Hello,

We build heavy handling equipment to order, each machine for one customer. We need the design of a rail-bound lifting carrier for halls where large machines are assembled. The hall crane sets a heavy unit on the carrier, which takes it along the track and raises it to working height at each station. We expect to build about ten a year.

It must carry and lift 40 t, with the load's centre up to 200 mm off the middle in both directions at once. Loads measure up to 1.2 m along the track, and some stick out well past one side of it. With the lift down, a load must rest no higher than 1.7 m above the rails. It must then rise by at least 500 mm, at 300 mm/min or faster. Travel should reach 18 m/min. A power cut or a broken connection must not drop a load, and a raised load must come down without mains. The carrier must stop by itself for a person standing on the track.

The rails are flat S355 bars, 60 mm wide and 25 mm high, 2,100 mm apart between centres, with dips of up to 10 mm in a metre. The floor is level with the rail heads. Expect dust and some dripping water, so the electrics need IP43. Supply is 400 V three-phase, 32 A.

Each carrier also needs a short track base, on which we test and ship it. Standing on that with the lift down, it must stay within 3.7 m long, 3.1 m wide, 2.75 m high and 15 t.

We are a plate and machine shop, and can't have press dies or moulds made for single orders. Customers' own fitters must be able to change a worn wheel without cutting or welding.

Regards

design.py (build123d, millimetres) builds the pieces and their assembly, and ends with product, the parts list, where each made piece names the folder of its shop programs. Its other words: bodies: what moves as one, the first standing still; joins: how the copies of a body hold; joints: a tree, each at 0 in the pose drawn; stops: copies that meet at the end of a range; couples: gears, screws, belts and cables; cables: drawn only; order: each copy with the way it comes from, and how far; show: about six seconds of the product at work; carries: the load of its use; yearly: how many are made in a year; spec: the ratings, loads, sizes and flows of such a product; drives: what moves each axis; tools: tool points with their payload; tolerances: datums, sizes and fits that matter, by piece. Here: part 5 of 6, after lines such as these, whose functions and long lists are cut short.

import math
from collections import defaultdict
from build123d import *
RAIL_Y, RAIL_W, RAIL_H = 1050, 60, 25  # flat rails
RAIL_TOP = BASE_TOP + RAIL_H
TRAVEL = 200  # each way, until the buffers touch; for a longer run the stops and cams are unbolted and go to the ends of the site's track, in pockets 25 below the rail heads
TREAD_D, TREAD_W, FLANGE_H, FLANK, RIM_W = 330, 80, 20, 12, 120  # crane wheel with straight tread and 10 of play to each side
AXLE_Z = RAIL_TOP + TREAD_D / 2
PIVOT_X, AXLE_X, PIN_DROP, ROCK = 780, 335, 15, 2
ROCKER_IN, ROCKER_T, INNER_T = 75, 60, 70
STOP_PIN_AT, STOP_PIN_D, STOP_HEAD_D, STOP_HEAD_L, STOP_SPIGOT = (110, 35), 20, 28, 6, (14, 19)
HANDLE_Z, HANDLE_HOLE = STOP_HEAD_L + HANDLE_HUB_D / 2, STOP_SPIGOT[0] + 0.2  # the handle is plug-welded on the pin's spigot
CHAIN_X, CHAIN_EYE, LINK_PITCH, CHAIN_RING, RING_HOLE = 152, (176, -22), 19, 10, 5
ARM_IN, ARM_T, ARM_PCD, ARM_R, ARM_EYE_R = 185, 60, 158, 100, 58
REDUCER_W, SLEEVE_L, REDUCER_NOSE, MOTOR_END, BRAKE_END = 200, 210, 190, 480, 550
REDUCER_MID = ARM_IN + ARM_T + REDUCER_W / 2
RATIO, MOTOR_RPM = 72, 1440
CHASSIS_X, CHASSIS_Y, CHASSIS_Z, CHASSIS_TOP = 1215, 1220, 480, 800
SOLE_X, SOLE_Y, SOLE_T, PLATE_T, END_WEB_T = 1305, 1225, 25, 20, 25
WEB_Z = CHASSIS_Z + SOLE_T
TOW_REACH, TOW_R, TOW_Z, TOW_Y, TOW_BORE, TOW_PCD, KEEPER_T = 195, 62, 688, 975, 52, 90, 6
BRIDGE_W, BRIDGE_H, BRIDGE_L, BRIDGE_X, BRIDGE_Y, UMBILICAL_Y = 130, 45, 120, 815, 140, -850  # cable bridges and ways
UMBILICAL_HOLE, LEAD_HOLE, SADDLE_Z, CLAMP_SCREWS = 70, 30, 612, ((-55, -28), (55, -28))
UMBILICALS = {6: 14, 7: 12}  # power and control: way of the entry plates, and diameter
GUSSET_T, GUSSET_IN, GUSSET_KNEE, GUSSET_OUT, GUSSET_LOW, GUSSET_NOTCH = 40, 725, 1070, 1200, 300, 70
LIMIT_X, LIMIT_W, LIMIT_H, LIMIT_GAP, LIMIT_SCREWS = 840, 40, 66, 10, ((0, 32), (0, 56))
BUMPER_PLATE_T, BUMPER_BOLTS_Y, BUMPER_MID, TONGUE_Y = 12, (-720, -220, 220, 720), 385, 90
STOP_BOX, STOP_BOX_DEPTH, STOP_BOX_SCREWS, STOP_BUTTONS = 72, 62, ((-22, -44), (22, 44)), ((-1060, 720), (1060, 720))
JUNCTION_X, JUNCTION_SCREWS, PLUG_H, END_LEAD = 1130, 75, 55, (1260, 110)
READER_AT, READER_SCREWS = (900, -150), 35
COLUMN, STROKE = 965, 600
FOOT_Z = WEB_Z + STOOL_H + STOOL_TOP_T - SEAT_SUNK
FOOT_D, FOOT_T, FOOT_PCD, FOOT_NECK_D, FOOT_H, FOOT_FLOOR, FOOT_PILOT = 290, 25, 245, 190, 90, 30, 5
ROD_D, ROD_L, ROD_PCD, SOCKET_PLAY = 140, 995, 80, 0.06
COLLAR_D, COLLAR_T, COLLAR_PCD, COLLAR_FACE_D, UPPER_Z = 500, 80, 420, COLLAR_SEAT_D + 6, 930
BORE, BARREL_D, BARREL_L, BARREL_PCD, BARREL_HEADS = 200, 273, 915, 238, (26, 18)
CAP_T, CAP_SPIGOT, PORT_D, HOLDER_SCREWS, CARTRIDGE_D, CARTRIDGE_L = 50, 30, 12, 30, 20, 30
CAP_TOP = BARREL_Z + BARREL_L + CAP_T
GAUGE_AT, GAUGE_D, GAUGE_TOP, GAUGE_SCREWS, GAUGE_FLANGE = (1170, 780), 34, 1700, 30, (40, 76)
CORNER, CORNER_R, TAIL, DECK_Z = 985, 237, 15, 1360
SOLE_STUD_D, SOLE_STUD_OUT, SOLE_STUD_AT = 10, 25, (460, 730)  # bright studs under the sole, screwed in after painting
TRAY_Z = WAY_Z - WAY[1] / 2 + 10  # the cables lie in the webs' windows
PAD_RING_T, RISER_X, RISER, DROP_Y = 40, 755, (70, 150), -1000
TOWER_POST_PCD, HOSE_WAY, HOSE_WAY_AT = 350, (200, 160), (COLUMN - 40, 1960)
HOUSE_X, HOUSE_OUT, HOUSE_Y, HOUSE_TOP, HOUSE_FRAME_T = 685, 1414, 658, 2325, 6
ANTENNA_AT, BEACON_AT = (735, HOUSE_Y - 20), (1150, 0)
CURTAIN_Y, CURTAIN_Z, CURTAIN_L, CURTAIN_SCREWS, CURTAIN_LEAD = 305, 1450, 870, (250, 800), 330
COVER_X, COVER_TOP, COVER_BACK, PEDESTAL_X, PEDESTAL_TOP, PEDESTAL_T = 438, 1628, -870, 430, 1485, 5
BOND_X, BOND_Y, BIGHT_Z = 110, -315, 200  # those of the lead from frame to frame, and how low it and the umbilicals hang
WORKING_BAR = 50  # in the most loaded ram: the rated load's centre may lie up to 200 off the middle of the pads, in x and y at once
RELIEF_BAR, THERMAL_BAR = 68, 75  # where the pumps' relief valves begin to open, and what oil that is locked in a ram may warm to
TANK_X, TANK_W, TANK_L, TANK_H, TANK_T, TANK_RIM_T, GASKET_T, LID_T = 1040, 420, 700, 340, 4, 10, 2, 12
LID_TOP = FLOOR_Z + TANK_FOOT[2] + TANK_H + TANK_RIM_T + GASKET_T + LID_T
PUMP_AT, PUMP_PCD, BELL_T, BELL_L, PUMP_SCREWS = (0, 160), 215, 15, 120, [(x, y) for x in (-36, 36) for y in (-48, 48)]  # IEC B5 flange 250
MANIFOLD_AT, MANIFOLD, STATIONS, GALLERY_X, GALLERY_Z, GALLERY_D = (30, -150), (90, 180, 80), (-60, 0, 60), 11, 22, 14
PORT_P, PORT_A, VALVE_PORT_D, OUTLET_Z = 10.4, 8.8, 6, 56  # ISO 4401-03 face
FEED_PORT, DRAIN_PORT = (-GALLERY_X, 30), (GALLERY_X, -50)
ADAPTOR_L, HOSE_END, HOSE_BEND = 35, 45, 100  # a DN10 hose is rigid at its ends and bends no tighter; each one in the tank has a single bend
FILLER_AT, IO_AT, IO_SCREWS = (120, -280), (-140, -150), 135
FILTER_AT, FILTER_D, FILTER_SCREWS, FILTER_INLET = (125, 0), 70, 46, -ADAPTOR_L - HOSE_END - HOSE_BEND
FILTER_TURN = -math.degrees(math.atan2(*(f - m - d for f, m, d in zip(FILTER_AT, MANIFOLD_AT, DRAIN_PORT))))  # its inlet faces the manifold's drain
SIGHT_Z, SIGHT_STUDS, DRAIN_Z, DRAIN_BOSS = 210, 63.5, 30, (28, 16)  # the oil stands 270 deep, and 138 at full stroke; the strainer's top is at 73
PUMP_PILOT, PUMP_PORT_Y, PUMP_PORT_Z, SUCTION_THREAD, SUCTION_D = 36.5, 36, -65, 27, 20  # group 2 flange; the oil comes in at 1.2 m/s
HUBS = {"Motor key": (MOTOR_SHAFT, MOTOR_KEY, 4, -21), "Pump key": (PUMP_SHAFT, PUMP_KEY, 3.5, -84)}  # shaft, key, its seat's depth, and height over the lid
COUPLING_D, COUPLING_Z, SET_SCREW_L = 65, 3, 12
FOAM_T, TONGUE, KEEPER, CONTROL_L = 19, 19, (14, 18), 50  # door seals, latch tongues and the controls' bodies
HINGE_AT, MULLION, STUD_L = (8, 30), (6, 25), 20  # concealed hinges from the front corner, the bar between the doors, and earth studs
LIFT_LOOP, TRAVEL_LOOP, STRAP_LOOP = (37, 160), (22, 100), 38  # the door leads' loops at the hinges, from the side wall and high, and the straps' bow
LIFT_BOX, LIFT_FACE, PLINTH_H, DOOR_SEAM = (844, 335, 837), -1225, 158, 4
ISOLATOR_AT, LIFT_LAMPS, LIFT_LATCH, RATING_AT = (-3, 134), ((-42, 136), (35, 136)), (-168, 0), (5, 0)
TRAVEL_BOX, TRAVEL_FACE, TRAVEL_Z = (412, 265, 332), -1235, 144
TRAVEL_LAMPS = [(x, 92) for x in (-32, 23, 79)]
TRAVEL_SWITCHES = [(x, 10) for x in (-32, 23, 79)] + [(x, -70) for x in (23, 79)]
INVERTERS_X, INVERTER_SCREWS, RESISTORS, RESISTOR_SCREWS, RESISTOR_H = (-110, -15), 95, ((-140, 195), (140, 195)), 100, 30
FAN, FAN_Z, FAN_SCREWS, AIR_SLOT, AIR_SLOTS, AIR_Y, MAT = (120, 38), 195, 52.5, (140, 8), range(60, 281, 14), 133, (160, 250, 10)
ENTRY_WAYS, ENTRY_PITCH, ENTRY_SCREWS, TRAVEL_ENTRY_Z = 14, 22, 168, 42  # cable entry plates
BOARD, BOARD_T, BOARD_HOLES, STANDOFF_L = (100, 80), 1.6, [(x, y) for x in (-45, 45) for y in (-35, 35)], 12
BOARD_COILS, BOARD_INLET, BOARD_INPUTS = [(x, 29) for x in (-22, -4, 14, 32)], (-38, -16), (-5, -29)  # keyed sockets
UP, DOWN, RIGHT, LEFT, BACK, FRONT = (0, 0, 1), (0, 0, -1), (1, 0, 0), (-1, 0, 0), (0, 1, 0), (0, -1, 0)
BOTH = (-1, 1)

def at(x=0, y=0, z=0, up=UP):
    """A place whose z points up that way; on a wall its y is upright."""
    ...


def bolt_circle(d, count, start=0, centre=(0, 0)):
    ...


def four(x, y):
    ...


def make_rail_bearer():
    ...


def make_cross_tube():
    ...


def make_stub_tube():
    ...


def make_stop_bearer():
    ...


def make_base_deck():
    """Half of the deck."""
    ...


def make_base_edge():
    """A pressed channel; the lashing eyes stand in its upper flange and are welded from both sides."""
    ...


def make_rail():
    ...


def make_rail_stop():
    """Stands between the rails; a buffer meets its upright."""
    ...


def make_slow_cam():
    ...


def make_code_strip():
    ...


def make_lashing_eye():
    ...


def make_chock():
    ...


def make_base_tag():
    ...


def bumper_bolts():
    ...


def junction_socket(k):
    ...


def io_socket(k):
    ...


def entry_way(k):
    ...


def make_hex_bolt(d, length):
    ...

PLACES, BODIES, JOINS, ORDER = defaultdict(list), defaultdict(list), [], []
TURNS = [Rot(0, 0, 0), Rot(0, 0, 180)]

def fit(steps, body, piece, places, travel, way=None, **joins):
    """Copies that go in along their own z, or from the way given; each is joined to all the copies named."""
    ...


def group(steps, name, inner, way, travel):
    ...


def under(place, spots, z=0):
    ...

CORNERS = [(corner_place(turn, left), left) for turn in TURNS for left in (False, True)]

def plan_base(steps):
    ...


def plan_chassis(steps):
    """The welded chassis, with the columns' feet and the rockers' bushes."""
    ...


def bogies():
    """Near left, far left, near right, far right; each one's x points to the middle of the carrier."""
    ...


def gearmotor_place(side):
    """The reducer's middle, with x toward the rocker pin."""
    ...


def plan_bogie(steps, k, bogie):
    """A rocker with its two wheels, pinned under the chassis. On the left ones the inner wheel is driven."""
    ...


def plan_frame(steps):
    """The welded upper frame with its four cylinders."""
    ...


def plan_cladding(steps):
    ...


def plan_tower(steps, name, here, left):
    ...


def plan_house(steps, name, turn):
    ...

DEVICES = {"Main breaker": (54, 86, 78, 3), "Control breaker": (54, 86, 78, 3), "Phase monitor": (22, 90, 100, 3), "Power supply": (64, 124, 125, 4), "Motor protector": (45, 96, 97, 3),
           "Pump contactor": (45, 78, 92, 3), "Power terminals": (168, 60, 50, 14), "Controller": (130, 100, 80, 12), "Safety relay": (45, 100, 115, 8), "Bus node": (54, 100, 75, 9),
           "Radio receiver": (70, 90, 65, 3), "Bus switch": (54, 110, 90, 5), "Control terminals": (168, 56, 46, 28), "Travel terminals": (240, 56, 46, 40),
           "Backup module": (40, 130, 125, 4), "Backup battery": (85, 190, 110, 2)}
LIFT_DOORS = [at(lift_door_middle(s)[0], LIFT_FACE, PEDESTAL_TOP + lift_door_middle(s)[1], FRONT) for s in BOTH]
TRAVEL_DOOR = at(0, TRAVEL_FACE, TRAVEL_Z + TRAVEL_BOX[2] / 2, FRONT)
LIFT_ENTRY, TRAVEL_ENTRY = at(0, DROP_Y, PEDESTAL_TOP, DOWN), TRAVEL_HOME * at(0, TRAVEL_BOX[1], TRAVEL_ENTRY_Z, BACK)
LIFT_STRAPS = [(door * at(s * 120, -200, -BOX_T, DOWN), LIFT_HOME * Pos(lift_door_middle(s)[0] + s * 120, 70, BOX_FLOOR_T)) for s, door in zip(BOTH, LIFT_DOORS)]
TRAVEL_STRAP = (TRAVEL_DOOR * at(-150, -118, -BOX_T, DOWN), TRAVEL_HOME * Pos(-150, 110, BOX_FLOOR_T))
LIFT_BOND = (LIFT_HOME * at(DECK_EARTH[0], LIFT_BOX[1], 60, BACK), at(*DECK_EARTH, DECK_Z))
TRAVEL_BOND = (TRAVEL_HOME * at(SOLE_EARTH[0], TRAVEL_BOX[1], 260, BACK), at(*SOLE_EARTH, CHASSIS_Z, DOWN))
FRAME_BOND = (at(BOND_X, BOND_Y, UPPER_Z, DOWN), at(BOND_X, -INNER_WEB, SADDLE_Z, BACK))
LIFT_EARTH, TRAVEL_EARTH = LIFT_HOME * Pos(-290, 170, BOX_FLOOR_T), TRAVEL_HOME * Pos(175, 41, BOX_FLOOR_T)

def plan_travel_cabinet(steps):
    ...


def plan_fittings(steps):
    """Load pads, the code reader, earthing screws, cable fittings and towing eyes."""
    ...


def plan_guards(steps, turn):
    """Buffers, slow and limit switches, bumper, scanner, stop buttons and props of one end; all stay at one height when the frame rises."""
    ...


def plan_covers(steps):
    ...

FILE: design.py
def plan_carrier():
    """The screws of axles, covers, torque arms, pistons and rods, and the reducers' bolts, are set with threadlocker, which isn't listed as a join."""
    rails, steps, frame = plan_base(ORDER), [], []
    plan_chassis(steps)
    plan_frame(frame)
    group(steps, "upper frame", frame, UP, 250)
    fit(steps, "chassis", "Rod screw", [p for x, y in four(COLUMN, COLUMN) for p in under(at(x, y, FOOT_Z - FOOT_PILOT), bolt_circle(ROD_PCD, 4))], 520)
    plan_fittings(steps)
    for turn in TURNS:
        plan_guards(steps, turn)
    running = [plan_bogie(steps, k, bogie) for k, bogie in enumerate(bogies())]
    plan_travel_cabinet(steps)
    plan_cladding(steps)
    plan_covers(steps)
    for k, (here, left) in enumerate(CORNERS):
        plan_tower(steps, f"tower {k + 1}", here, left)
    for k, turn in enumerate(TURNS):
        plan_house(steps, f"house {k + 1}", turn)
    group(ORDER, "carrier", steps, UP, 200)
    return rails, running


RAILS, RUNNING = plan_carrier()


# ---- Cables and hoses
# Rails
#   400 V 3~ 32 A: shore cable > power sockets (in, and on to a second carrier) > door isolator > main breaker > power terminals. Peak load 2 x 6.4 + 2 x 11.5 = 36 A
#     for a second, but lift and travel are interlocked, so 23 A.
#   Earth: the inverters leak over 3.5 mA, so it is 10 mm2 or more all the way (EN 61800-5-1): a core of the 5 x 10 mm2 shore cable > lift cabinet > upper frame >
#     a 16 mm2 lead of its own > chassis > travel cabinet > both inverters. The power umbilical's core is a second path; each motor cable has one, and each door a strap.
#   24 V 20 A: 6 A control breaker > power supply > backup module with its 4 Ah battery > fuses > control terminals. Load 14 A with all valves, brakes and sensors on.
#     Without mains the battery carries the controls and valves, 12 A, for 8 minutes; letting the load down takes under 2.
# Drives and inputs
#   pump motors 6.4 A: motor protector > pump contactor > 4 x 2.5 mm2 > terminal box
#   holding valves 0.9 A: the four channels of the left driver board > 2 x 0.75 mm2 each; contactor coils: the right driver board
#   the lift door's two lamps: outputs of the controller, which stay live after a trip
#   proportional valves 1.3 A, pressure transducers, stroke gauges, beacons, the curtain emitters' 24 V: M12 leads > the house's IO box > hybrid cable > bus switch
#   travel motors 6.4 A, 11.5 A peak: power umbilical 4 x 4 mm2 > travel terminals > inverter > screened 4 x 2.5 + 2 x 1 mm2, whose pair feeds the brake
#   brakes 1.0 A: two relay outputs of the bus node > two channels of the travel driver board; encoders and braking resistors: the inverters
#   Each board feeds its own inputs, so its channels open when its supply is cut, and a 47 V clamp then ends each coil's current within 0.05 s.
#   the travel door's selector, two levers and three lamps, and the pendant's buttons: each its own pole of the bus node; code reader and fan: travel terminals
#   the travel door's reset button and mode switch: the travel relay, and from its terminals the mode's two channels go on to the lift relay
#   bus node, inverters, code reader: travel terminals > control umbilical (24 V, bus, two safe links of two channels, mode) > control terminals > bus switch
# Stop loop: hard-wired on two channels to a safety relay in each cabinet; none of it passes the bus. Each relay trips the other through the umbilical.
#   travel cabinet: at each end two stop buttons in series, scanner and bumper > passive junction box > 17-core trunk > travel terminals > relay,
#     and the pendant's stop. It cuts the inverters' safe torque off and the brake board's supply: the brakes fall in.
#   The scanners guard the travel, and are never muted: each field is 2660 wide and reaches 750 past the tow lugs, for 300 of stopping, 100 of tolerance, 150 for a foot and the 192 that the bumper stands ahead of the lugs.
#   lift cabinet: both curtain receivers on cables of their own, the stops of radio and pendant, both motor protectors' contacts, and the controller's
#     watchdog. It cuts both driver boards' supply: the pump contactors drop and the holding valves shut.
#   The watchdog opens if the controller hangs, the four stroke gauges differ by 2 mm, or the pressure transducers weigh over 110 % of the rated load or of its off-centre moment while lifting.
#   A long load passes through the rear curtain, which blanks that one taught object and follows it up and down; any other broken beam trips.
# Ends of travel: the code strip slows and stops the carrier. Behind it, each end's two switches have inputs of their own on the travel relay, outside the stop loop.
#   slow switch, 420 before the buffers: the inverters' safely limited speed. They ramp down to creep in 235, and trip if the speed isn't falling after 0.2 s (370 in all).
#   limit switch, 25 before the buffers: their safe direction. It bars travel toward that end only, so the carrier backs off and the lift still works.
# Mode switch: in its two side positions travel is barred, the beacons flash, and the lift moves only while the pendant's enabling button is held. Stop buttons always act.
#   Long load: mutes the rear curtain, for a load whose outline changes in the beams.
#   Recover: feeds the valves' board alone, past watchdog, motor protectors, curtains and scanners. The controller lets the highest ram down first, and then all in step.
# Oil, 77 l a tank: strainer > pump, 22 l/min > check valve > P gallery, with the relief valve > proportional valve > holding valve > lowering valve > ram.
#   Lowering needs no pump: back through the proportional valve > T gallery > return filter, driven by the upper frame's 4.6 bar. Should a hose burst, the lowering valve
#   in the cap keeps the ram to 7.4 mm/s. Locked oil that warms lifts the holding valve's relief at 75 bar, and drains through the proportional valve's open middle.
#   With all controls dead, the hand release of each holding valve, behind its tower's door, lets the oil out the same way.

CABLES, BEND = [], 3.6  # bend radius in diameters
POWER, SIGNAL, HOSE, LOOM, EARTH = "orange rubber", "grey plastic", "black rubber", "dark blue plastic", "#9ac832 plastic"


def run(body, d, corners, place=Location(), radius=None):
    """The points and directions of a run round these corners."""
    corners = [(place * Pos(corner)).position for corner in corners]
    ways = [(b - a).normalized() for a, b in zip(corners, corners[1:])]
    points = [(corners[0], ways[0])]
    for corner, before, after in zip(corners[1:], ways, ways[1:]):
        reach = (radius or BEND * d) * math.tan(math.radians(before.get_angle(after)) / 2)
        points += [(corner - before * reach, before), (corner + after * reach, after)] * (reach > 0.1)
    return [[body, [round(v, 1) for v in point], [round(v, 3) for v in way]] for point, way in points + [(corners[-1], ways[-1])]]


def lay(d, finish, *runs):
    CABLES.append({"d": d, "finish": finish, "through": [point for points in runs for point in points]})


def ending_on(body, points):
    return points[:-1] + [[body, *points[-1][1:]]]


def spot(place, x=0, y=0, z=0):
    return tuple((place * Pos(x, y, z)).position)


def terminal(piece, pole, row=-1, copy=0):
    """The mouth of a terminal in the lower or upper row."""
    width, height, depth, poles = DEVICES[piece]
    return spot(PLACES[piece][copy], (pole + 0.5) * width / poles - width / 2, row * (height / 2 - 9), depth - 18)


def into_lift_cabinet(way, finish):
    """From a terminal down through the entry plate into the frame."""
    x, power = entry_way(way), finish == POWER
    end, y = terminal("Power terminals", 2 + way) if power else terminal("Control terminals", 2 * way), DROP_Y - 45 * power
    return [end, (end[0], y, end[2]), (end[0], y, end[2] - 80), (x, DROP_Y, PEDESTAL_TOP + 50), (x, DROP_Y, TRAY_Z)]


def house_way(side, way):
    """The way of the lift cabinet's entry plate that a house's cable takes."""
    return ENTRY_WAYS - 1 - way if side > 0 else 5 - way

def lay_house(turn, side):
    """All that lies in one power house and its two towers; y is that of the right house."""
    local = lambda d, finish, *corners: lay(d, finish, run("upper", d, corners, turn))
    lid, lane, level = at(TANK_X, 0, LID_TOP), TANK_X - TANK_W / 2, CAP_TOP + 40
    socket = lambda k, z=LID_TOP + PLUG_H: (*spot(lid * Pos(*IO_AT), *io_socket(k))[:2], z)

    def from_cabinet(d, finish, way, z, *corners):
        y, k = entry_way(way + 4), house_way(side, way)
        lead = into_lift_cabinet(k, finish) + [(entry_way(k), side * y, TRAY_Z)]
        lay(d, finish, run("upper", d, lead + [spot(turn, *corner) for corner in ((RISER_X, y, TRAY_Z), (RISER_X, y, z), *corners)]))

    gland = spot(lid * Pos(*PUMP_AT), -125, 0, BELL_T + 100)
    from_cabinet(10, SIGNAL, 1, level + 100, socket(6, level + 100), socket(6))
    from_cabinet(5, SIGNAL, 3, HOUSE_TOP - 75, (*ANTENNA_AT, HOUSE_TOP - 75), (*ANTENNA_AT, HOUSE_TOP - 10))
    from_cabinet(12, POWER, 4, gland[2] - 60, (*gland[:2], gland[2] - 60), gland)
    local(6, SIGNAL, (*BEACON_AT, HOUSE_TOP - 20), (*BEACON_AT, HOUSE_TOP - 110), socket(15, HOUSE_TOP - 110), socket(15))
    for s, station, way in zip(BOTH, STATIONS[::2], (0, 5)):
        inside, coil = s * (HOUSE_Y - 100), level + 70
        from_cabinet(6, SIGNAL, way, coil, (RISER_X, inside - s * 60, coil), (COLUMN, inside + s * 40, coil), (COLUMN, s * (COLUMN - 36), coil))
        outlet = spot(lid * Pos(*MANIFOLD_AT), MANIFOLD[0] / 2 + ADAPTOR_L, station, OUTLET_Z)
        bow = outlet[0] + HOSE_END + HOSE_BEND
        lay(18, HOSE, run("upper", 18, [outlet, (bow, *outlet[1:]), (bow, inside - s * 110, level), (COLUMN, inside, level), (COLUMN, s * (COLUMN - 75), level)], turn, HOSE_BEND))
        plug, k = spot(lid * Pos(*MANIFOLD_AT), -65, station, MANIFOLD[2] + 105), 11 + 2 * s
        local(6, SIGNAL, plug, (*plug[:2], plug[2] + 40), socket(k, plug[2] + 40), socket(k))
        curtain = (CORNER - CORNER_R, s * (CORNER - CURTAIN_Y), CURTAIN_Z + CURTAIN_LEAD)
        transducer, gauge = (COLUMN + s * 98, s * COLUMN, level), (GAUGE_AT[0], s * GAUGE_AT[1], GAUGE_TOP + 14)
        leads = [(-20, -60, [curtain, (lane + 35, curtain[1] + s * 30, curtain[2]), (lane + 35, curtain[1] + s * 30, level - 20)]),
                 (20, 0, [transducer, (COLUMN + s * 150, s * COLUMN, level), (HOSE_WAY_AT[0], s * (HOUSE_Y + 60), level + 20)]),
                 (45, 75, [gauge, (*gauge[:2], level + 45), (HOSE_WAY_AT[0] + 75, s * (HOUSE_Y + 50), level + 45)])]
        for k, (rise, aside, start) in enumerate(leads):
            z, k = level + rise, k if s < 0 else 5 - k
            start = start + [(HOSE_WAY_AT[0] + aside, inside + s * 40, z)]
            if s > 0 and start[0] == curtain:  # the receiver; its emitter faces it from the other house
                from_cabinet(6, SIGNAL, 2, z, (RISER_X - 40, 20, z), (RISER_X - 40, inside - 120, z), *reversed(start))
            else:
                local(6, SIGNAL, *start, (lane, inside - s * 80, z), (lane, socket(k)[1], z), socket(k, z), socket(k))
    pump = spot(lid * Pos(*PUMP_AT), 0, -PUMP_PORT_Y - ADAPTOR_L, PUMP_PORT_Z - BELL_L)
    can = spot(lid * Pos(*FILTER_AT) * Rot(0, 0, FILTER_TURN), 0, -FILTER_D / 2 - ADAPTOR_L, FILTER_INLET)
    for port, end in ((FEED_PORT, pump), (DRAIN_PORT, can)):
        start = spot(lid * Pos(*MANIFOLD_AT), *port, -ADAPTOR_L)
        lay(18, HOSE, run("upper", 18, [start, (*start[:2], end[2]), end], turn, HOSE_BEND))


def floor_pole(way):
    """The travel terminal that lies before a way of the entry plate."""
    width, _, _, poles = DEVICES["Travel terminals"]
    return int((entry_way(way) / width + 0.5) * poles)


def into_junction(k):
    """The last two corners of a lead that comes up into a socket of the right junction box."""
    x, y, z = spot(at(JUNCTION_X, 0, CHASSIS_Z, DOWN), *junction_socket(k), PLUG_H)
    return (x, y, BUMPER_MID), (x, y, z)


def lay_guards(turn):
    """The leads of one end to its junction box."""
    local = lambda k, *corners: lay(6, SIGNAL, run("chassis", 6, [*corners, *into_junction(k)], turn))
    scanner = spot(PLACES["Laser scanner"][0], 64, -20, 45)
    local(7, scanner, (scanner[0], TONGUE_Y + 40, scanner[2]), (END_LEAD[0], TONGUE_Y + 40, scanner[2]))
    local(6, (SOLE_X - 25, 0, BUMPER_MID))
    for s, k, place in zip(BOTH, (3, 0), PLACES["Limit switch"]):  # each runs along its gusset, above the rail stop
        x, y, z = spot(place, 0, LIMIT_H + 14, LIMIT_W / 2)
        local(k, (x, y, z), (x, y, GUSSET_LOW + 30), (GUSSET_KNEE - 40, y, GUSSET_LOW + 30), (GUSSET_KNEE - 40, y / 2, BUMPER_MID))
    for s, k, (y, z) in zip(BOTH, (5, 4), STOP_BUTTONS):  # each ducks under the tow lug and passes over the props
        x, low, high, hole = CHASSIS_X + 20, WEB_Z + 30, WEB_Z + 160, (END_LEAD[0], END_LEAD[1] + 5 * s)
        local(k, (x, y, z - STOP_BOX / 2 - 20), (x, y, low), (x, s * (TOW_Y - 60), low), (x - 14, s * (TOW_Y - 160), high), (x - 14, hole[1] + 60 * s, high), (*hole, high), (*hole, BUMPER_MID - 10))


def lay_chassis():
    face, z, roof = spot(TRAVEL_ENTRY)[1], TRAVEL_Z + TRAVEL_ENTRY_Z, CHASSIS_Z - 20
    inverter = lambda n, x, depth: spot(PLACES["Inverter"][n], x, -85, depth)
    ends = {0: inverter(0, -30, 70), 1: inverter(0, -8, 110), 3: inverter(1, -30, 120), 4: inverter(1, -30, 70), 5: inverter(0, 25, 135), 12: inverter(1, 25, 100)}

    def leave(k, y, level=roof):
        """From an inverter or a terminal out through the entry plate, and up."""
        x, end = entry_way(k), ends.get(k) or terminal("Travel terminals", floor_pole(k), 1)
        top = end[2] + BEND * UMBILICALS.get(k, 10) + 2
        inside = [(*end[:2], z + 16 * (k in (5, 12)))] if k in ends else [(*end[:2], top), (x, face - 112, top)]
        return [end, *inside, (x, face - 40, z), (x, y, z), (x, y, level)]

    lanes = [REDUCER_MID - RAIL_Y + 160 + 18 * k for k in range(5)]
    for side, rocker, (power, signal) in zip(BOTH, ("rocker 1", "rocker 2"), ((0, 1), (4, 3))):
        unit = lambda x, y, z: (AXLE_X - PIVOT_X - x, side * (RAIL_Y - REDUCER_MID + y), AXLE_Z + z)
        gland, brake, encoder = unit(REDUCER_NOSE + 130, -75, 120), unit(MOTOR_END + 45, 0, 135), unit(BRAKE_END + 42, 0, 45)
        across = [(20 - BRIDGE_X, y, roof) for y in (lanes[power], 450)] if side > 0 else [(gland[0], lanes[power], roof)]
        lay(12, POWER, ending_on(rocker, run("chassis", 12, leave(power, lanes[power]) + across + [(gland[0], gland[1] - side * 30, gland[2]), gland])))
        across = [(-BRIDGE_X, lanes[signal], roof), (-BRIDGE_X, 450, roof)] * (side > 0)
        lay(7, SIGNAL, ending_on(rocker, run("chassis", 7, leave(signal, lanes[signal]) + across + [(encoder[0], lanes[signal] if side < 0 else 550, roof), (*encoder[:2], roof), encoder])))
        lay(6, SIGNAL, run(rocker, 6, [unit(REDUCER_NOSE + 130, 75, 120), unit(REDUCER_NOSE + 130, 110, 120), unit(MOTOR_END + 45, 110, 165), unit(MOTOR_END + 45, 0, 165), brake]))
    for turn, side, k, y in zip(TURNS, (1, -1), (8, 2), (lanes[0], lanes[2])):
        x = side * (BRIDGE_X + 20)
        lay(10, SIGNAL, run("chassis", 10, leave(k, y) + [(x, y, roof), (x, -50, roof)] + [spot(turn, *corner) for corner in ((JUNCTION_X - 120, 0, BUMPER_MID), *into_junction(1))]))
    reader = (READER_AT[0] - 44, READER_AT[1], CHASSIS_Z - 30)
    lay(6, SIGNAL, run("chassis", 6, leave(9, lanes[2]) + [(BRIDGE_X, lanes[2], roof), (BRIDGE_X, *reader[1:]), reader]))
    for k, d, finish, (x, height), out in ((5, 8, POWER, RESISTORS[0], RESISTOR_H), (12, 8, POWER, (entry_way(12), RESISTORS[1][1]), RESISTOR_H), (10, 4, SIGNAL, (40, FAN_Z - 50), FAN[1])):
        end = (x, face + out, TRAVEL_Z + height - 5)
        lay(d, finish, run("chassis", d, leave(k, face + 70, end[2]) + [(x, face + 70, end[2])] * (x != entry_way(k)) + [end]))
    for (k, d), finish in zip(UMBILICALS.items(), (POWER, SIGNAL)):  # the umbilicals hang in a bight in the open middle
        x, drop, climb = entry_way(k), -230, -630
        upper = run("upper", d, into_lift_cabinet(k, finish) + [(x, drop, TRAY_Z), (x, drop, UPPER_Z)])
        lower = run("chassis", d, [(x, climb, SADDLE_Z - 100), (x, climb, SADDLE_Z)] + leave(k, UMBILICAL_Y, SADDLE_Z)[::-1])
        lay(d, finish, upper, [["chassis", [x, (drop + climb) / 2, BIGHT_Z], FRONT]], lower)


def patch(body, lanes, wires):
    """A cabinet's wiring: each cord comes forward to its own lane and runs square to its end."""
    for k, (d, start, end) in enumerate(wires):
        y, square = lanes[k % len(lanes)], min(abs(end[0] - start[0]), abs(end[2] - start[2])) > 2 * BEND * d
        lay(d, LOOM, run(body, d, [start, (start[0], y, start[2]), *[(end[0], y, start[2])] * square, (end[0], y, end[2]), end]))


def from_door(body, d, start, loop, end):
    """A lead runs along its door to the hinge side, through a loop that twists as the door opens, and on to its terminal."""
    off_door = (start[0], max(start[1] + BEND * d + 1, loop[0][1]), start[2])
    lay(d, LOOM, run(body, d, [start, off_door, *loop, (end[0], loop[-1][1], end[2]), end]))


def behind(piece, copy, depth, x=0):
    return spot(PLACES[piece][copy], x, 0, -depth)


def on_board(copy, socket):
    return spot(PLACES["Driver board"][copy], *socket, BOARD_T + 11)


def lay_lift_cabinet():
    power, control = (lambda pole, piece=piece: terminal(piece, pole, 1) for piece in ("Power terminals", "Control terminals"))
    safe = lambda pole, row=-1: terminal("Safety relay", pole, row, 1)
    lanes = [LIFT_FACE + 110 + 8 * k for k in range(9)]
    wires = [(10, behind("Power socket", 0, 24, -8), behind("Power socket", 1, 24)), (10, terminal("Main breaker", 1), power(0)),
             (6, power(2), terminal("Control breaker", 1, 1)), (5, terminal("Control breaker", 0), terminal("Phase monitor", 1, 1)),
             (6, terminal("Control breaker", 2), terminal("Power supply", 1, 1)), (6, terminal("Power supply", 2), terminal("Backup module", 0, 1)),
             (6, terminal("Backup module", 0), control(2)), (6, terminal("Backup module", 3), terminal("Backup battery", 0)), (4, terminal("Backup module", 3, 1), terminal("Controller", 10)), (4, control(13), safe(4)),
             (4, terminal("Phase monitor", 1), terminal("Controller", 0, 1)), (5, control(3), terminal("Controller", 1)), (5, control(12), safe(0)),
             (5, control(14), terminal("Bus switch", 2)), (5, control(15), safe(2)), (5, terminal("Controller", 3), terminal("Bus switch", 2, 1)),
             (4, terminal("Controller", 11), terminal("Radio receiver", 0, 1)), (4, terminal("Radio receiver", 2, 1), safe(7)), (4, terminal("Controller", 10, 1), safe(0, 1))]
    for n in (0, 1):
        wires += [(7, power(4 + 4 * n), terminal("Motor protector", 1, 1, n)), (6, terminal("Motor protector", 1, -1, n), terminal("Pump contactor", 1, 1, n)),
                  (7, terminal("Pump contactor", 1, -1, n), power(6 + 4 * n)), (5, safe(5 + 2 * n, 1), on_board(1 + n, BOARD_INLET)),
                  (5, terminal("Controller", 6 + 2 * n), on_board(1 + n, BOARD_INPUTS)), (4, on_board(2, BOARD_COILS[n]), terminal("Pump contactor", 2, -1, n)),
                  (7, behind("Control socket", n, 24), terminal("Control terminals", 18 + n)),
                  (4, terminal("Motor protector", 2, 1, n), safe(2 + n, 1)), (4, control(18 + n), (safe(3), terminal("Bus switch", 3))[n])]
    for n, side in enumerate(BOTH):  # each house's holding valves, IO box, curtain receiver and antenna
        house = lambda way: control(2 * house_way(side, way))
        wires += [(4, on_board(1, BOARD_COILS[2 * n]), house(0)), (4, on_board(1, BOARD_COILS[2 * n + 1]), house(5)), (5, house(1), terminal("Bus switch", 4 * n)),
                  (4, house(2), safe(1 + 4 * n)), (4, house(3), terminal("Radio receiver", 2 * n))]
    patch("upper", lanes, wires)
    isolator = [(10, behind("Isolator switch", 0, 70, -15), terminal("Main breaker", 1, 1)), (10, behind("Isolator switch", 0, 70, 15), behind("Power socket", 0, 24, 8))]
    lamps = [(4, spot(LIFT_DOORS[1], *LIFT_LAMPS[n], -CONTROL_L), terminal("Controller", 6 - n, 1)) for n in (1, 0)]
    for side, leads in zip(BOTH, (isolator, lamps)):
        for k, (d, start, end) in enumerate(leads):
            x, front, back, low = side * (LIFT_BOX[0] / 2 - LIFT_LOOP[0] - k * d), start[1] + (4 + k) * d, lanes[-1] + (1 + k) * (d + 2), start[2] - LIFT_LOOP[1]
            from_door("upper", d, start, [(x, front, start[2]), (x, front, low), (x, back, low), (x, back, end[2])], end)


def lay_travel_cabinet():
    node, safe = (lambda pole, row=-1, piece=piece: terminal(piece, pole, row) for piece in ("Bus node", "Safety relay"))
    front, lanes = lambda n, x, y: spot(PLACES["Inverter"][n], x, y, 150), [TRAVEL_FACE + 68 + 4 * k for k in range(4)]
    wires = [(4, safe(7, 1), on_board(0, BOARD_INLET)), (4, node(8, 1), on_board(0, BOARD_INPUTS))]
    leads = [(4, behind("Plug housing", 0, 16, -6), node(0, 1)), (4, behind("Plug housing", 0, 16, 6), safe(0, 1))]
    leads += [(4, spot(TRAVEL_DOOR, *lamp, -CONTROL_L), node(3 + k, 1)) for k, lamp in enumerate(TRAVEL_LAMPS)]
    switches = [spot(TRAVEL_DOOR, *switch, -CONTROL_L) for switch in TRAVEL_SWITCHES]
    leads += [(4, switch, end) for switch, end in zip(switches, (safe(1), node(5), safe(4), node(7), node(8)))]  # reset, selector, mode and the two levers
    for k, (d, start, end) in enumerate(leads):
        column, row = divmod(k, 3)
        x, top = TRAVEL_LOOP[0] - TRAVEL_BOX[0] / 2 + column * d, spot(TRAVEL_DOOR)[2] + TRAVEL_LOOP[1] / 2
        from_door("chassis", d, start, [(x, lanes[row] - 3 * d, top), (x, lanes[row + 1], top - TRAVEL_LOOP[1])], end)
    risers = [(4, floor_pole(7), node(0)), (4, floor_pole(9), node(2)), (4, floor_pole(7) + 2, safe(0)), (6, floor_pole(2), safe(3)), (6, floor_pole(8), safe(6)),
              (4, floor_pole(7) + 4, safe(5))]
    for n in (0, 1):
        wires += [(4, node(1 + n, 1), front(n, 20, 12 * n - 8)), (4, safe(3 + n, 1), front(n, 20, 12 * n - 40)), (4, safe(5 + n, 1), front(n, -20, 12 * n - 24)),
                  (4, on_board(0, BOARD_COILS[n]), front(n, 10 * n, 78))]
        risers += [(6, floor_pole(6) + n - 1, front(n, -20, 12 * n - 60))]
    patch("chassis", lanes, wires)
    for k, (d, pole, end) in enumerate(risers):
        start = terminal("Travel terminals", pole)
        lay(d, LOOM, run("chassis", d, [start, (*start[:2], start[2] + 5 * d), (end[0], lanes[k % len(lanes)], end[2]), end]))


def lay_earths():
    """The doors' straps are 6 mm2, the other leads 10, and the fine-stranded one from frame to frame, which hangs beside the umbilicals, is 16."""
    tip, strap, lead, bond, arch, climb = lambda stud: spot(stud, z=STUD_L), 5, 7, 8, 30, -630
    square = [("upper", lead, terminal("Power terminals", 0), tip(LIFT_EARTH))]
    square += [(body, lead, tip(a), tip(b)) for body, (a, b) in (("upper", LIFT_BOND), ("chassis", TRAVEL_BOND))]
    for body, d, start, end in square:
        lay(d, EARTH, run(body, d, [start, (*end[:2], start[2]), end]))
    for body, studs in zip(("upper", "upper", "chassis"), (*LIFT_STRAPS, TRAVEL_STRAP)):  # each strap's bow pays out as its door opens
        (x, y, z), end = (tip(stud) for stud in studs)
        bow, front, back = x + math.copysign(STRAP_LOOP, x), y + STRAP_LOOP / 2, end[1] + STRAP_LOOP
        lay(strap, EARTH, run(body, strap, [(x, y, z), (x, front, z), (bow, front, z), (bow, back, z), (x, back, z), (*end[:2], z), end]))
    for start, end in ((terminal("Travel terminals", DEVICES["Travel terminals"][3] - 1), tip(TRAVEL_EARTH)), [spot(place, 0, 85, 100) for place in PLACES["Inverter"]]):
        lay(lead, EARTH, run("chassis", lead, [start, (*start[:2], start[2] + arch), (*end[:2], start[2] + arch), end]))
    end = tip(TRAVEL_STRAP[1])
    lay(lead, EARTH, run("chassis", lead, [(*end[:2], spot(PLACES["Inverter"][0], y=-85)[2]), end]))
    start, end = (tip(screw) for screw in FRAME_BOND)
    lay(bond, EARTH, run("upper", bond, [start, (*start[:2], CHASSIS_TOP)]), [["chassis", [BOND_X, (BOND_Y + climb) / 2, BIGHT_Z], FRONT]],
        run("chassis", bond, [(BOND_X, climb, SADDLE_Z - 100), (BOND_X, climb, SADDLE_Z), end]))


for turn, side in zip(TURNS, (1, -1)):
    lay_house(turn, side)
    lay_guards(turn)
lay_chassis()
lay_lift_cabinet()
lay_travel_cabinet()
lay_earths()

# ---- Materials, finishes and bought parts

BLUE, GREY, PALE, BLACK, RED = "#1c52bd paint", "#7f8b99 paint", "#d2d7d5 paint", "#121216 paint", "#c8322b paint"
S235, S355, DC01, CRMO = "mild steel S235", "structural steel S355", "steel DC01", "alloy steel 42CrMo4"
MADE = [
    (S235, BLUE, "Rail bearer, Cross tube, Stub tube, Base deck, Base edge, Lashing eye, Chock, Base tag, Apron, Weld boss, Recess frame, Side plating, Stepped plating, "
                 "Cabinet hanger, Cabinet shelf, Cable bridge, Pin cover, Corner skin, Side skin, End skin, Floor post, Pedestal cleat, Cover cleat, Cover post, Tower shell, Tower shell mirrored, Tower back, "
                 "Tower floor, Tower rim, Tower roof, Tower door, Tower door stop, Side cover, Side cover mirrored, Side cover lid, Front pedestal, Rear pedestal, "
                 "House shell, House floor, House rim, House roof, House frame, House door, Hinge pad, Riser kerb, Prop pocket, Bumper plate"),
    (S355, BLUE, "Rail, Rocker plate, Rocker plate mirrored, Rocker inner plate, Rocker tie, Pivot lug, Lug spacer, Torque arm, Chassis sole, Chassis top, Chassis side web, Chassis end web, Chassis long web, "
                 "Chassis cross web, Diaphragm, Stool, Stool top, Rest, Top boss, End lug, Column foot, Barrel, Cylinder cap, Collar, Frame sole, Frame deck, Collar ring, "
                 "Frame outer web, Frame long web, Frame beam, Frame stub web, Corner web, Collar seat, Load pad, Pad post, Pad head, Rail stop, Stop bearer, Buffer gusset, Buffer plate"),
    (S355, GREY, "Axle cover, Open cover"),
    (S235, GREY, "Tank body, Tank end, Tank foot, Tank rim, Tank lid, Drain boss"),
    (S355, RED, "Tow lug, Tow keeper, Service prop"),
    (S235, BLACK, "Side trim, Corner trim"),
    (S235, "#f0ad12 paint", "Corner guard, Slow cam, Limit cam"),
    (DC01, "#0b1840 paint", "Narrow vent, Door vent, Wide vent"),
    (DC01, PALE, "Lift cabinet, Lift cabinet roof, Lift cabinet frame, Travel cabinet, Travel cabinet roof, Travel cabinet frame, Isolator door, Lamp door, Travel door, Socket panel, Cabinet vent, Door tab"),
    (S235, PALE, "Lift cabinet floor, Travel cabinet floor, Mullion"),
    (S235, "zinc steel", "Lift backplate, Travel backplate"),
    (CRMO, "steel", "Wheel, Idle axle, Driven axle, Pivot pin"),
    (S355, BLUE, "Stop pin, Stop handle"),
    ("steel C45", "zinc steel", "Axle end plate, Reducer end plate, Torque peg, Tow bush"),
    ("steel C45", "steel", "Axle spacer, Drive spacer, Piston, Gland"),
    ("hardened shaft steel", "chrome", "Piston rod"),
    ("aluminium 6061-T6", "aluminium", "Manifold"),
    ("aluminium 5052-H32", "#3c3f4c paint", "Rating plate"),
    ("ABS", "#23283c plastic", "Legend plate"),
    ("rubber NBR", "black rubber", "Pad facing, Tank gasket"),
    ("foam", "black rubber", "Lift door seal, Travel door seal"),
    ("FR4", "green plastic", "Driver board"),
]
STANDARD = {
    "Cover bolt": "ISO4017 M12x35", "Arm bolt": "ISO4017 M12x80", "Guard bolt": "ISO4017 M10x16", "Reducer bolt": "ISO4017 M16x40", "Floor bolt": "ISO4017 M10x100", "Tank bolt": "ISO4017 M10x20",
    "Keeper bolt": "ISO4017 M8x25", "Cabinet bolt": "ISO4017 M8x16", "Shelf bolt": "ISO4017 M8x16", "Axle screw": "ISO10642 M12x30", "Foot screw": "ISO4762 M20x60",
    "Rod screw": "ISO4762 M16x60", "Piston screw": "ISO4762 M16x80", "Cap screw": "ISO4762 M16x80", "Motor screw": "ISO4762 M12x45",
    "Holding valve screw": "ISO4762 M8x80", "Pump screw": "ISO4762 M8x30", "Lid screw": "ISO4762 M8x25", "Valve screw": "ISO4762 M5x50", "Skin screw": "ISO7380 M6x16",
    "Roof screw": "ISO7380 M6x12", "Small screw": "ISO7380 M5x12", "Rail screw": "ISO7380 M5x8", "Through screw": "ISO7380 M5x16", "Plug screw": "ISO7380 M4x12", "Board screw": "ISO7380 M3x6",
    "Filter screw": "ISO4762 M8x20", "Fan screw": "ISO4762 M5x45", "Gauge nut": "ISO4032 M12", "Stop bolt": "ISO4017 M20x110", "Buffer bolt": "ISO4017 M16x30", "Bumper bolt": "ISO4017 M8x25",
    "Switch screw": "ISO4762 M5x50", "Cam screw": "ISO10642 M12x100", "Tie screw": "ISO4762 M20x100", "Tie dowel": "ISO2338 16x50", "Pin dowel": "ISO2338 10x24", "Set screw": "ISO4026 M8x12",
    "Small nut": "ISO4032 M5", "Plug nut": "ISO4032 M4", "Standoff": "STANDOFF M3x12", "Rod O-ring": "ORING 131x5", "Gland O-ring": "ORING 195x5", "Cap O-ring": "ORING 191x5",
}


def thread(male, d, pitch, start, end):
    return {"male": male, "d": d, "pitch": pitch, "from": list(start), "to": list(end)}


def stud(d, pitch, length):
    return [thread(True, d, pitch, (0, 0, 0), (0, 0, -length))]


def nut(d, pitch, length):
    return [thread(False, d, pitch, (0, 0, 0), (0, 0, -length))]


def eye_screw(hand):
    x, y = hand * (CHAIN_EYE[0] - CHAIN_X), CHAIN_EYE[1] - STOP_PIN_AT[1]
    return [thread(True, 6, 1, (x, y, -HANDLE_Z), (x, y, -HANDLE_Z - 9))]


def bought(name, finish, grams, material="steel", threads=None):
    return {"bought": name, "finish": finish, "material": material, "grams": grams, **({"threads": threads} if threads else {})}


GEARMOTOR = "helical-bevel gearbox 72:1 with 3 kW 400 V brake motor and encoder"
ISOLATOR, HINGE, STROKE_GAUGE = "door isolator 400 V 40 A", "weld-on lift-off hinge 60 mm", "linear position transducer 650 mm 24 V with self-aligning rod"
CONCEALED_HINGE = "concealed weld-on lift-off hinge, 100 degrees"
PUMP_MOTOR, PUMP = "three-phase motor IEC 100L B5 400 V 3 kW", "gear pump group 2, 16 cm3"
DARK, SHELL, MACHINE = "black plastic", "light grey plastic", "#5d6b78 paint"
BOUGHT = {
    "Wheel key": bought("parallel key DIN 6885 A 28x16x100", "steel", 330),
    "Drive key": bought("parallel key DIN 6885 A 14x9x160", "steel", 155),
    "Bearing outer ring": bought("spherical roller bearing 22218", "steel", 1100),
    "Bearing inner ring": bought("spherical roller bearing 22218", "steel", 2300),
    "Lip seal": bought("shaft seal DIN 3760 110x140x12 NBR", "black rubber", 110, "rubber NBR"),
    "Grease nipple": bought("flush grease nipple DIN 3405 M6", "blackened steel", 2, threads=stud(6, 1, 6)),
    "Chain": bought("keeper chain 3 mm with ring and eye screw", "zinc steel", 75, threads=eye_screw(1)),
    "Chain mirrored": bought("keeper chain 3 mm with ring and eye screw, hung the other way", "zinc steel", 75, threads=eye_screw(-1)),
    "Pivot bush": bought("flanged bronze bush 70x85x60 with graphite plugs, self-lubricating", "bronze", 1000, "bronze"),
    "Arm bush": bought("bonded rubber-metal bush 50x80x55 with steel sleeves, 18 kN radial", "blackened steel", 650),
    "Peg screw": bought("socket head screw ISO 4762 M24x60 8.8", "zinc steel", 360, threads=stud(24, 3, 60)),
    "Reducer case": bought(GEARMOTOR, MACHINE, 46000, "cast iron", [thread(False, 12, 1.75, (x, y, s * REDUCER_W / 2), (x, y, s * (REDUCER_W / 2 - 22))) for x, y in bolt_circle(ARM_PCD, 6) for s in BOTH]),
    "Reducer output": bought(GEARMOTOR, "steel", 11000),
    "Travel motor": bought(GEARMOTOR, MACHINE, 22000, "aluminium"),
    "Travel rotor": bought(GEARMOTOR, "steel", 11000),
    "Travel brake": bought(GEARMOTOR, BLACK, 6000),
    "Travel encoder": bought(GEARMOTOR, "aluminium", 400, "aluminium"),
    "Hoist ring": bought("weld-on load ring 8 t", "#e2461f paint", 2200),
    "Buffer": bought("rubber block buffer 200x100x125 on a steel base, 3.2 kJ at 160 kN", "black rubber", 5000, "rubber NR"),
    "Limit switch": bought("inductive safety limit switch 40x40, 24 V, 15 mm range, two channels", "#e8c21a plastic", 220, "PA6"),
    "Stop box": bought("enclosure for one 22 mm stop button, IP65, with cable gland", "#e8c21a plastic", 180, "PC", [thread(False, 22, 1, (0, 0, STOP_BOX_DEPTH), (0, 0, STOP_BOX_DEPTH - 20))]),
    "Junction box": bought("passive junction box for safety devices IP67, 8 keyed M12 plugs", "#e8c21a plastic", 320, "PA6"),
    "Code strip": bought("self-adhesive position code strip 50x700", "aluminium", 95, "aluminium"),
    "Tie base": bought("self-adhesive cable tie base 25x25", "white plastic", 2, "PA6"),
    "Laser scanner": bought("safety laser scanner 24 V 8 W", "#e8c21a plastic", 1300, "aluminium"),
    "Code reader": bought("floor code reader 24 V 4 W", DARK, 400, "aluminium"),
    "Collar bolt": bought("hexagon bolt ISO 4014 M30x150 10.9", BLUE, 1080, threads=stud(30, 3.5, 150)),
    "Collar washer": bought("washer ISO 7089 size 30", BLUE, 54),
    "Barrel screw": bought("socket head screw ISO 4762 M16x90 10.9", "blackened steel", 175, threads=stud(16, 2, 90)),
    "Pad screw": bought("countersunk socket screw ISO 10642 M16x60 8.8", "zinc steel", 115, threads=[thread(True, 16, 2, (0, 0, -10), (0, 0, -60))]),
    "Small grommet": bought("split grommet for a 30 mm hole", "black rubber", 12, "rubber NBR"),
    "Large grommet": bought("split grommet for a 70 mm hole", "black rubber", 32, "rubber NBR"),
    "Edge trim": bought("edge trim strip for an 8 mm edge, 670 long", "black rubber", 60, "rubber NBR"),
    "Umbilical clamp": bought("split twin cable clamp 14 and 12 mm, flanged", DARK, 90, "PA6"),
    "Piston seal": bought("piston seal 200x185x10 NBR", "black rubber", 55, "rubber NBR"),
    "Wear ring": bought("guide tape 20x1.5 PTFE-bronze", "brown plastic", 40, "PTFE") | {"flexible": True},
    "Rod seal": bought("rod seal 140x152x12 NBR", "black rubber", 40, "rubber NBR"),
    "Wiper": bought("metal-cased rod wiper ISO 6195 B 140x160x10 NBR", "black rubber", 110, "rubber NBR"),
    "Guide bush": bought("bronze bush 140x160x100 with graphite plugs, self-lubricating", "bronze", 3500, "bronze"),
    "Breather plug": bought("sintered breather plug M12", "bronze", 9, "bronze", stud(12, 1.75, 12)),
    "Holding valve": bought(f"load-holding poppet valve 24 V 22 W, shut without power, with hand release, {THERMAL_BAR} bar thermal relief and face O-ring", "zinc steel", 3750,
                            threads=[thread(False, 12, 1.5, (-40, 0, 40), (-26, 0, 40))]),
    "Lowering valve": bought("screw-in lowering brake valve M20x1.5, pressure-compensated to 14 l/min, free on lifting", "steel", 55, threads=stud(CARTRIDGE_D, 1.5, CARTRIDGE_L)),
    "Pressure transducer": bought("pressure transducer 100 bar 24 V", "stainless steel", 110, threads=stud(12, 1.5, 10)),
    "Stroke gauge": bought(STROKE_GAUGE, "aluminium", 1500, "aluminium"),
    "Gauge rod": bought(STROKE_GAUGE, "stainless steel", 540, threads=[thread(True, 10, 1.5, (0, 0, 0), (0, 0, -16))]),
    "Bumper": bought("foam safety bumper 1700x180 ISO 13856-3, 24 V, two channels", "black rubber", 9000, "aluminium", [thread(False, 8, 1.25, (x, y, 0), (x, y, 16)) for x, y in bumper_bolts()]),
    "Fender": bought("rubber fender strip 70x55, 1940 long", "black rubber", 8500, "rubber EPDM"),
    "Light curtain": bought("safety light curtain 870 mm 24 V with floating blanking, emitter or receiver", "aluminium", 1000, "aluminium"),
    "Antenna": bought("radio antenna, stud M6", SHELL, 25, "ABS", stud(6, 1, 10)),
    "Beacon": bought("flashing beacon with buzzer 24 V 5 W", "orange plastic", 300, "PC", stud(22, 1, 20)),
    "Ring nut": bought("lock nut M22x1", DARK, 5, "PA6", nut(22, 1, 6)),
    "Proportional valve": bought("proportional valve ISO 4401-03, 16 l/min, A open to T in the middle, 24 V 30 W", MACHINE, 2700),
    "Relief valve": bought(f"relief valve ISO 6264-03, set to open at {RELIEF_BAR} bar", MACHINE, 1100),
    "Port plug": bought("screw plug M16x1.5 with sealing ring", "zinc steel", 25, threads=stud(16, 1.5, 9)),
    "Drain cock": bought("angle ball cock M16x1.5 with spout and sealing ring", "zinc steel", 330, threads=stud(16, 1.5, 9)),
    "Hose adaptor": bought("hose adaptor M16x1.5 DN10", "zinc steel", 70, threads=stud(16, 1.5, 9)),
    "Check valve": bought("check valve M16x1.5 with hose end DN10, 30 l/min", "zinc steel", 75, threads=stud(16, 1.5, 9)),
    "Return filter": bought("in-tank return filter 10 micron, 40 l/min, with bypass and lid seal", "aluminium", 1300, "aluminium", [thread(False, 16, 1.5, (0, -FILTER_D / 2, FILTER_INLET), (0, 11 - FILTER_D / 2, FILTER_INLET))]),
    "Suction strainer": bought("suction strainer 40 l/min with pipe and swivel elbow M27x2", "zinc steel", 750, threads=stud(SUCTION_THREAD, 2, 12)),
    "Sight gauge": bought("oil level gauge, 127 mm between M12 studs, with seals", "aluminium", 220, "aluminium", [thread(True, 12, 1.75, (0, s * SIGHT_STUDS, 0), (0, s * SIGHT_STUDS, -18)) for s in BOTH]),
    "Filler cap": bought("filler and breather M24", DARK, 90, "PA6", stud(24, 3, 12)),
    "Bell housing": bought("bell housing 250 for group 2 pump", "aluminium", 2400, "aluminium", [thread(False, 8, 1.25, (x, y, -BELL_L), (x, y, 16 - BELL_L)) for x, y in PUMP_SCREWS]),
    "Pump motor": bought(PUMP_MOTOR, MACHINE, 20000, "aluminium"),
    "Pump rotor": bought(PUMP_MOTOR, "steel", 11000),
    "Pump shaft": bought(PUMP, "steel", 500),
    "Pump coupling": bought("jaw coupling with keyed hubs 28/18", "aluminium", 700, "aluminium",
                            [thread(False, 8, 1.25, (COUPLING_D / 2, 0, z - COUPLING_Z), (d / 2, 0, z - COUPLING_Z)) for d, _, _, z in HUBS.values()]),
    "Motor key": bought("parallel key DIN 6885 A 8x7x40", "steel", 17),
    "Pump key": bought("parallel key DIN 6885 A 6x6x20", "steel", 5),
    "Gear pump": bought(PUMP, "aluminium", 3100, "aluminium", [thread(False, d, pitch, (0, s * PUMP_PORT_Y, PUMP_PORT_Z), (0, s * (PUMP_PORT_Y - 14), PUMP_PORT_Z)) for s, d, pitch in ((-1, 16, 1.5), (1, SUCTION_THREAD, 2))]),
    "IO box": bought("fieldbus I/O box IP67 24 V, 16 keyed M12 plugs", DARK, 650, "PA6"),

    "Long DIN rail": bought("DIN rail 35x7.5x300", "zinc steel", 100),
    "Short DIN rail": bought("DIN rail 35x7.5x140", "zinc steel", 47),
    "Main breaker": bought("circuit breaker 3-pole 400 V 32 A", SHELL, 360, "PA6"),
    "Control breaker": bought("circuit breaker 3-pole 400 V 6 A", SHELL, 340, "PA6"),
    "Phase monitor": bought("phase monitor 400 V", SHELL, 150, "PA6"),
    "Power supply": bought("power supply 400 V to 24 V 20 A, with output fuses", "aluminium", 1000, "aluminium"),
    "Backup module": bought("DC uninterruptible supply 24 V 20 A with charger", "aluminium", 600, "aluminium"),
    "Backup battery": bought("sealed lead battery module 24 V 4 Ah with 25 A fuse, for DIN rail", DARK, 3300, "ABS"),
    "Motor protector": bought("motor protection switch 400 V 8 A", SHELL, 350, "PA6"),
    "Pump contactor": bought("contactor 400 V 12 A, coil 24 V", "dark grey plastic", 320, "PA6"),
    "Power terminals": bought("terminal strip 14 x 10 mm2 with earth terminals", SHELL, 350, "PA6"),
    "Controller": bought("programmable controller 24 V 12 W", "dark grey plastic", 450, "PA6"),
    "Safety relay": bought("configurable two-channel safety relay 24 V, 28 safe inputs, 8 safe outputs", "#e8c21a plastic", 300, "PA6"),
    "Bus node": bought("fieldbus I/O node 24 V, 16 inputs, 8 relay outputs", "dark grey plastic", 200, "PA6"),
    "Radio receiver": bought("radio remote receiver 24 V", "dark grey plastic", 250, "PA6"),
    "Bus switch": bought("fieldbus switch 24 V", "dark grey plastic", 300, "PA6"),
    "Control terminals": bought("terminal strip 28 x 2.5 mm2, two tiers", SHELL, 350, "PA6"),
    "Travel terminals": bought("push-in terminal strip 40 x 4 mm2, two tiers, with fuses and a 10 mm2 earth terminal", SHELL, 560, "PA6"),
    "Inverter": bought("inverter 400 V 3 kW 7.5 A with safe torque off, safely limited speed and safe direction", "dark grey plastic", 1800, "PA6"),
    "Brake resistor": bought("braking resistor 100 ohm 200 W", "aluminium", 600, "aluminium"),
    "Cabinet fan": bought("fan 120 mm 24 V 8 W, 170 m3/h, with finger guard and filter, IP43", DARK, 300, "PA6"),
    "Filter mat": bought("air filter mat G3, open-pored", "white fabric", 15, "filter fleece"),
    "Entry plate": bought("cable entry plate, 14 sealed ways with strain relief", DARK, 160, "PA6"),
    "Hinge pin half": bought(HINGE, "steel", 40),
    "Hinge eye half": bought(HINGE, "steel", 30),
    "Hinge post": bought(CONCEALED_HINGE, "steel", 40),
    "Hinge arm": bought(CONCEALED_HINGE, "steel", 230),
    "Inside catch": bought("weld-on turn catch for a fixed leaf, worked from inside", "steel", 80),
    "Earth stud": bought("earthing weld stud M6 with washers and nuts", "copper", 12),
    "Sole stud": bought("stud DIN 835 M10x25", "zinc steel", 25, threads=stud(SOLE_STUD_D, 1.5, PLATE_T)),
    "Earth screw": bought("earthing screw M6 with toothed washer and lug", "zinc steel", 15, threads=stud(6, 1, 12)),
    "Tower latch": bought("swing-handle latch 140", "chrome", 150, "zinc", stud(22, 1, 12)),
    "Cabinet latch": bought("swing-handle latch 120", "chrome", 130, "zinc", stud(22, 1, 12)),
    "Small latch": bought("swing-handle latch 82", "chrome", 80, "zinc", stud(22, 1, 12)),
    "Tower latch cam": bought("latch nut with short cam", "zinc steel", 40, "zinc", nut(22, 1, 11)),
    "House latch cam": bought("latch nut with medium cam", "zinc steel", 41, "zinc", nut(22, 1, 11)),
    "Cabinet latch cam": bought("latch nut with long cam", "zinc steel", 42, "zinc", nut(22, 1, 11)),
    "White lamp": bought("signal lamp 22 mm 24 V white", "white plastic", 15, "PC", stud(22, 1, 20)),
    "Red lamp": bought("signal lamp 22 mm 24 V red", "#c8202a plastic", 15, "PC", stud(22, 1, 20)),
    "Green lamp": bought("signal lamp 22 mm 24 V green", "#1fa890 plastic", 15, "PC", stud(22, 1, 20)),
    "Push button": bought("push button 22 mm 24 V", DARK, 20, "PA6", stud(22, 1, 20)),
    "Selector switch": bought("selector switch 22 mm 24 V", DARK, 25, "PA6", stud(22, 1, 20)),
    "Mode switch": bought("lockable selector switch 22 mm 24 V, three positions, two channels", DARK, 40, "PA6", stud(22, 1, 20)),
    "Lever switch": bought("selector switch 22 mm 24 V with long lever, spring return", DARK, 28, "PA6", stud(22, 1, 20)),
    "Stop button": bought("emergency stop button 22 mm, latching", "#c8202a plastic", 40, "PA6", stud(22, 1, 20)),
    "Isolator plate": bought(ISOLATOR, "#e6b422 plastic", 70, "PA6", stud(22, 1, 20)),
    "Isolator handle": bought(ISOLATOR, "#c8322b plastic", 50, "PA6"),
    "Isolator switch": bought(ISOLATOR, "dark grey plastic", 260, "PA6", nut(22, 1, 19)),
    "Power socket": bought("round power socket 5-pole 400 V 63 A with cap", "aluminium", 380, "aluminium", stud(48, 1.5, 24)),  # the inlet has pins, the outlet sleeves
    "Control socket": bought("round control socket 12-pole with cap", "aluminium", 120, "aluminium", stud(30, 1.5, 24)),
    "Power socket nut": bought("lock nut M48x1.5", "zinc steel", 40, threads=nut(48, 1.5, 6)),
    "Control socket nut": bought("lock nut M30x1.5", "zinc steel", 25, threads=nut(30, 1.5, 6)),
    "Plug housing": bought("heavy-duty connector size 6B with cover", "#7c8088 paint", 200, "aluminium"),
}
PIECES = {name: {"folder": name.lower().replace(" ", "_"), "material": material, "finish": finish} for material, finish, names in MADE for name in names.split(", ")}
PIECES |= {name: {"bought": size, **({"finish": "zinc steel"} if size.startswith("ISO") else {})} for name, size in STANDARD.items()} | BOUGHT
for piece, hand in (("Rocker plate", 1), ("Rocker plate mirrored", -1)):
    PIECES[piece]["threads"] = [thread(False, 24, 3, (hand * STOP_PIN_AT[0], STOP_PIN_AT[1], ROCKER_T), (hand * STOP_PIN_AT[0], STOP_PIN_AT[1], 0))]
PIECES["Stop pin"]["threads"] = [thread(True, 24, 3, (0, 0, -6), (0, 0, -40))]


# ---- Axes

WHEEL_TORQUE, WHEEL_PEAK, WHEEL_SPEED = 1370, 2470, 6 * MOTOR_RPM / RATIO  # 3 kW through 72:1 at 96%; 180% for starting
ROLLING = 360 / (math.pi * TREAD_D)  # degrees of a wheel to a millimetre of track
LIFT_FORCE, LIFT_PEAK = (4 * bar / 10 * math.pi * BORE ** 2 / 4 for bar in (WORKING_BAR, RELIEF_BAR))  # four rams at working and relief pressure
LIFT_SPEED = 0.95 * 16000 * MOTOR_RPM / 60 / (2 * math.pi * BORE ** 2 / 4)  # a 16 cm3 pump feeds two rams
JOINTS = [{"name": "travel", "type": "slide", "on": "base", "moves": "chassis", "at": [0, 0, RAIL_TOP], "axis": RIGHT, "range": [-TRAVEL, TRAVEL], "lifts_off": True},
          {"name": "lift", "type": "slide", "on": "chassis", "moves": "upper", "at": [COLUMN, -COLUMN, UPPER_Z], "axis": UP, "range": [0, STROKE]}]
STOPS = [{"joint": "lift", "at": 0, "between": ["Frame sole-1", "Rest-1"]}, {"joint": "lift", "at": STROKE, "between": ["Gland-1", "Piston-1"]},
         {"joint": "travel", "at": -TRAVEL, "between": ["Buffer-4", "Rail stop-1"]}, {"joint": "travel", "at": TRAVEL, "between": ["Buffer-1", "Rail stop-2"]}]
DRIVES = [{"joint": "lift", "by": ["Piston-1", "Barrel-1"], "rated": round(LIFT_FORCE), "peak": round(LIFT_PEAK), "speed": round(LIFT_SPEED, 1), "brake": True}]  # the holding valves are the brake
COUPLES, IDLERS = [], []
for k, (bogie, (wheels, drive)) in enumerate(zip(bogies(), RUNNING)):
    rocker = f"rocker {k + 1}"
    JOINTS.append({"name": rocker, "type": "hinge", "on": "chassis", "moves": rocker, "at": tuple((bogie * Pos(0, 0, -PIN_DROP)).position), "axis": BACK, "range": [-ROCK, ROCK], "holds_by": "load"})
    for body, wheel, axle in wheels:
        JOINTS.append({"name": body, "type": "hinge", "on": rocker, "moves": body, "at": tuple(axle.position), "axis": BACK})
        if not drive or wheel != wheels[-1][1]:
            IDLERS.append(body)
    if drive:
        COUPLES.append({"follows": body, "drive": "travel", "ratio": ROLLING, "between": [wheel, RAILS[k % 2]], "friction": True})
        motor, output, rotor = drive
        shaft = f"rotor {k + 1}"
        JOINTS.append({"name": shaft, "type": "hinge", "on": rocker, "moves": shaft, "at": tuple((gearmotor_place(BOTH[k]) * Pos(REDUCER_NOSE, 0, 0)).position), "axis": RIGHT})
        COUPLES.append({"follows": shaft, "drive": body, "ratio": RATIO, "between": [rotor, output], "unit": True})
        DRIVES.append({"joint": body, "by": [motor, rotor], "rated": WHEEL_TORQUE, "peak": WHEEL_PEAK, "speed": WHEEL_SPEED, "brake": True})
for k, turn in enumerate(TURNS):
    JOINTS.append({"name": f"pump {k + 1}", "type": "hinge", "on": "upper", "moves": f"pump {k + 1}", "at": spot(turn * at(TANK_X, 0, LID_TOP), *PUMP_AT), "axis": UP})


def run_to(x):
    return {"travel": x, **{wheel: x * ROLLING for wheel in IDLERS}}


def copies(piece, shape):
    return [place * shape for place in PLACES[piece]]


if __name__ == "__main__":
    assembly = Compound(children=[
        *copies("Rail bearer", make_rail_bearer()),  # Rail bearer
        *copies("Stop bearer", make_stop_bearer()),  # Stop bearer
        *copies("Cross tube", make_cross_tube()),  # Cross tube
        *copies("Stub tube", make_stub_tube()),  # Stub tube
        *copies("Base deck", make_base_deck()),  # Base deck
        *copies("Rail", make_rail()),  # Rail
        *copies("Rail stop", make_rail_stop()),  # Rail stop
        *copies("Stop bolt", make_hex_bolt(20, 110)),  # Stop bolt
        *copies("Code strip", make_code_strip()),  # Code strip
        *copies("Base edge", make_base_edge()),  # Base edge
        *copies("Lashing eye", make_lashing_eye()),  # Lashing eye
        *copies("Base tag", make_base_tag()),  # Base tag
        *copies("Chock", make_chock()),  # Chock
        *copies("Slow cam", make_slow_cam()),  # Slow cam
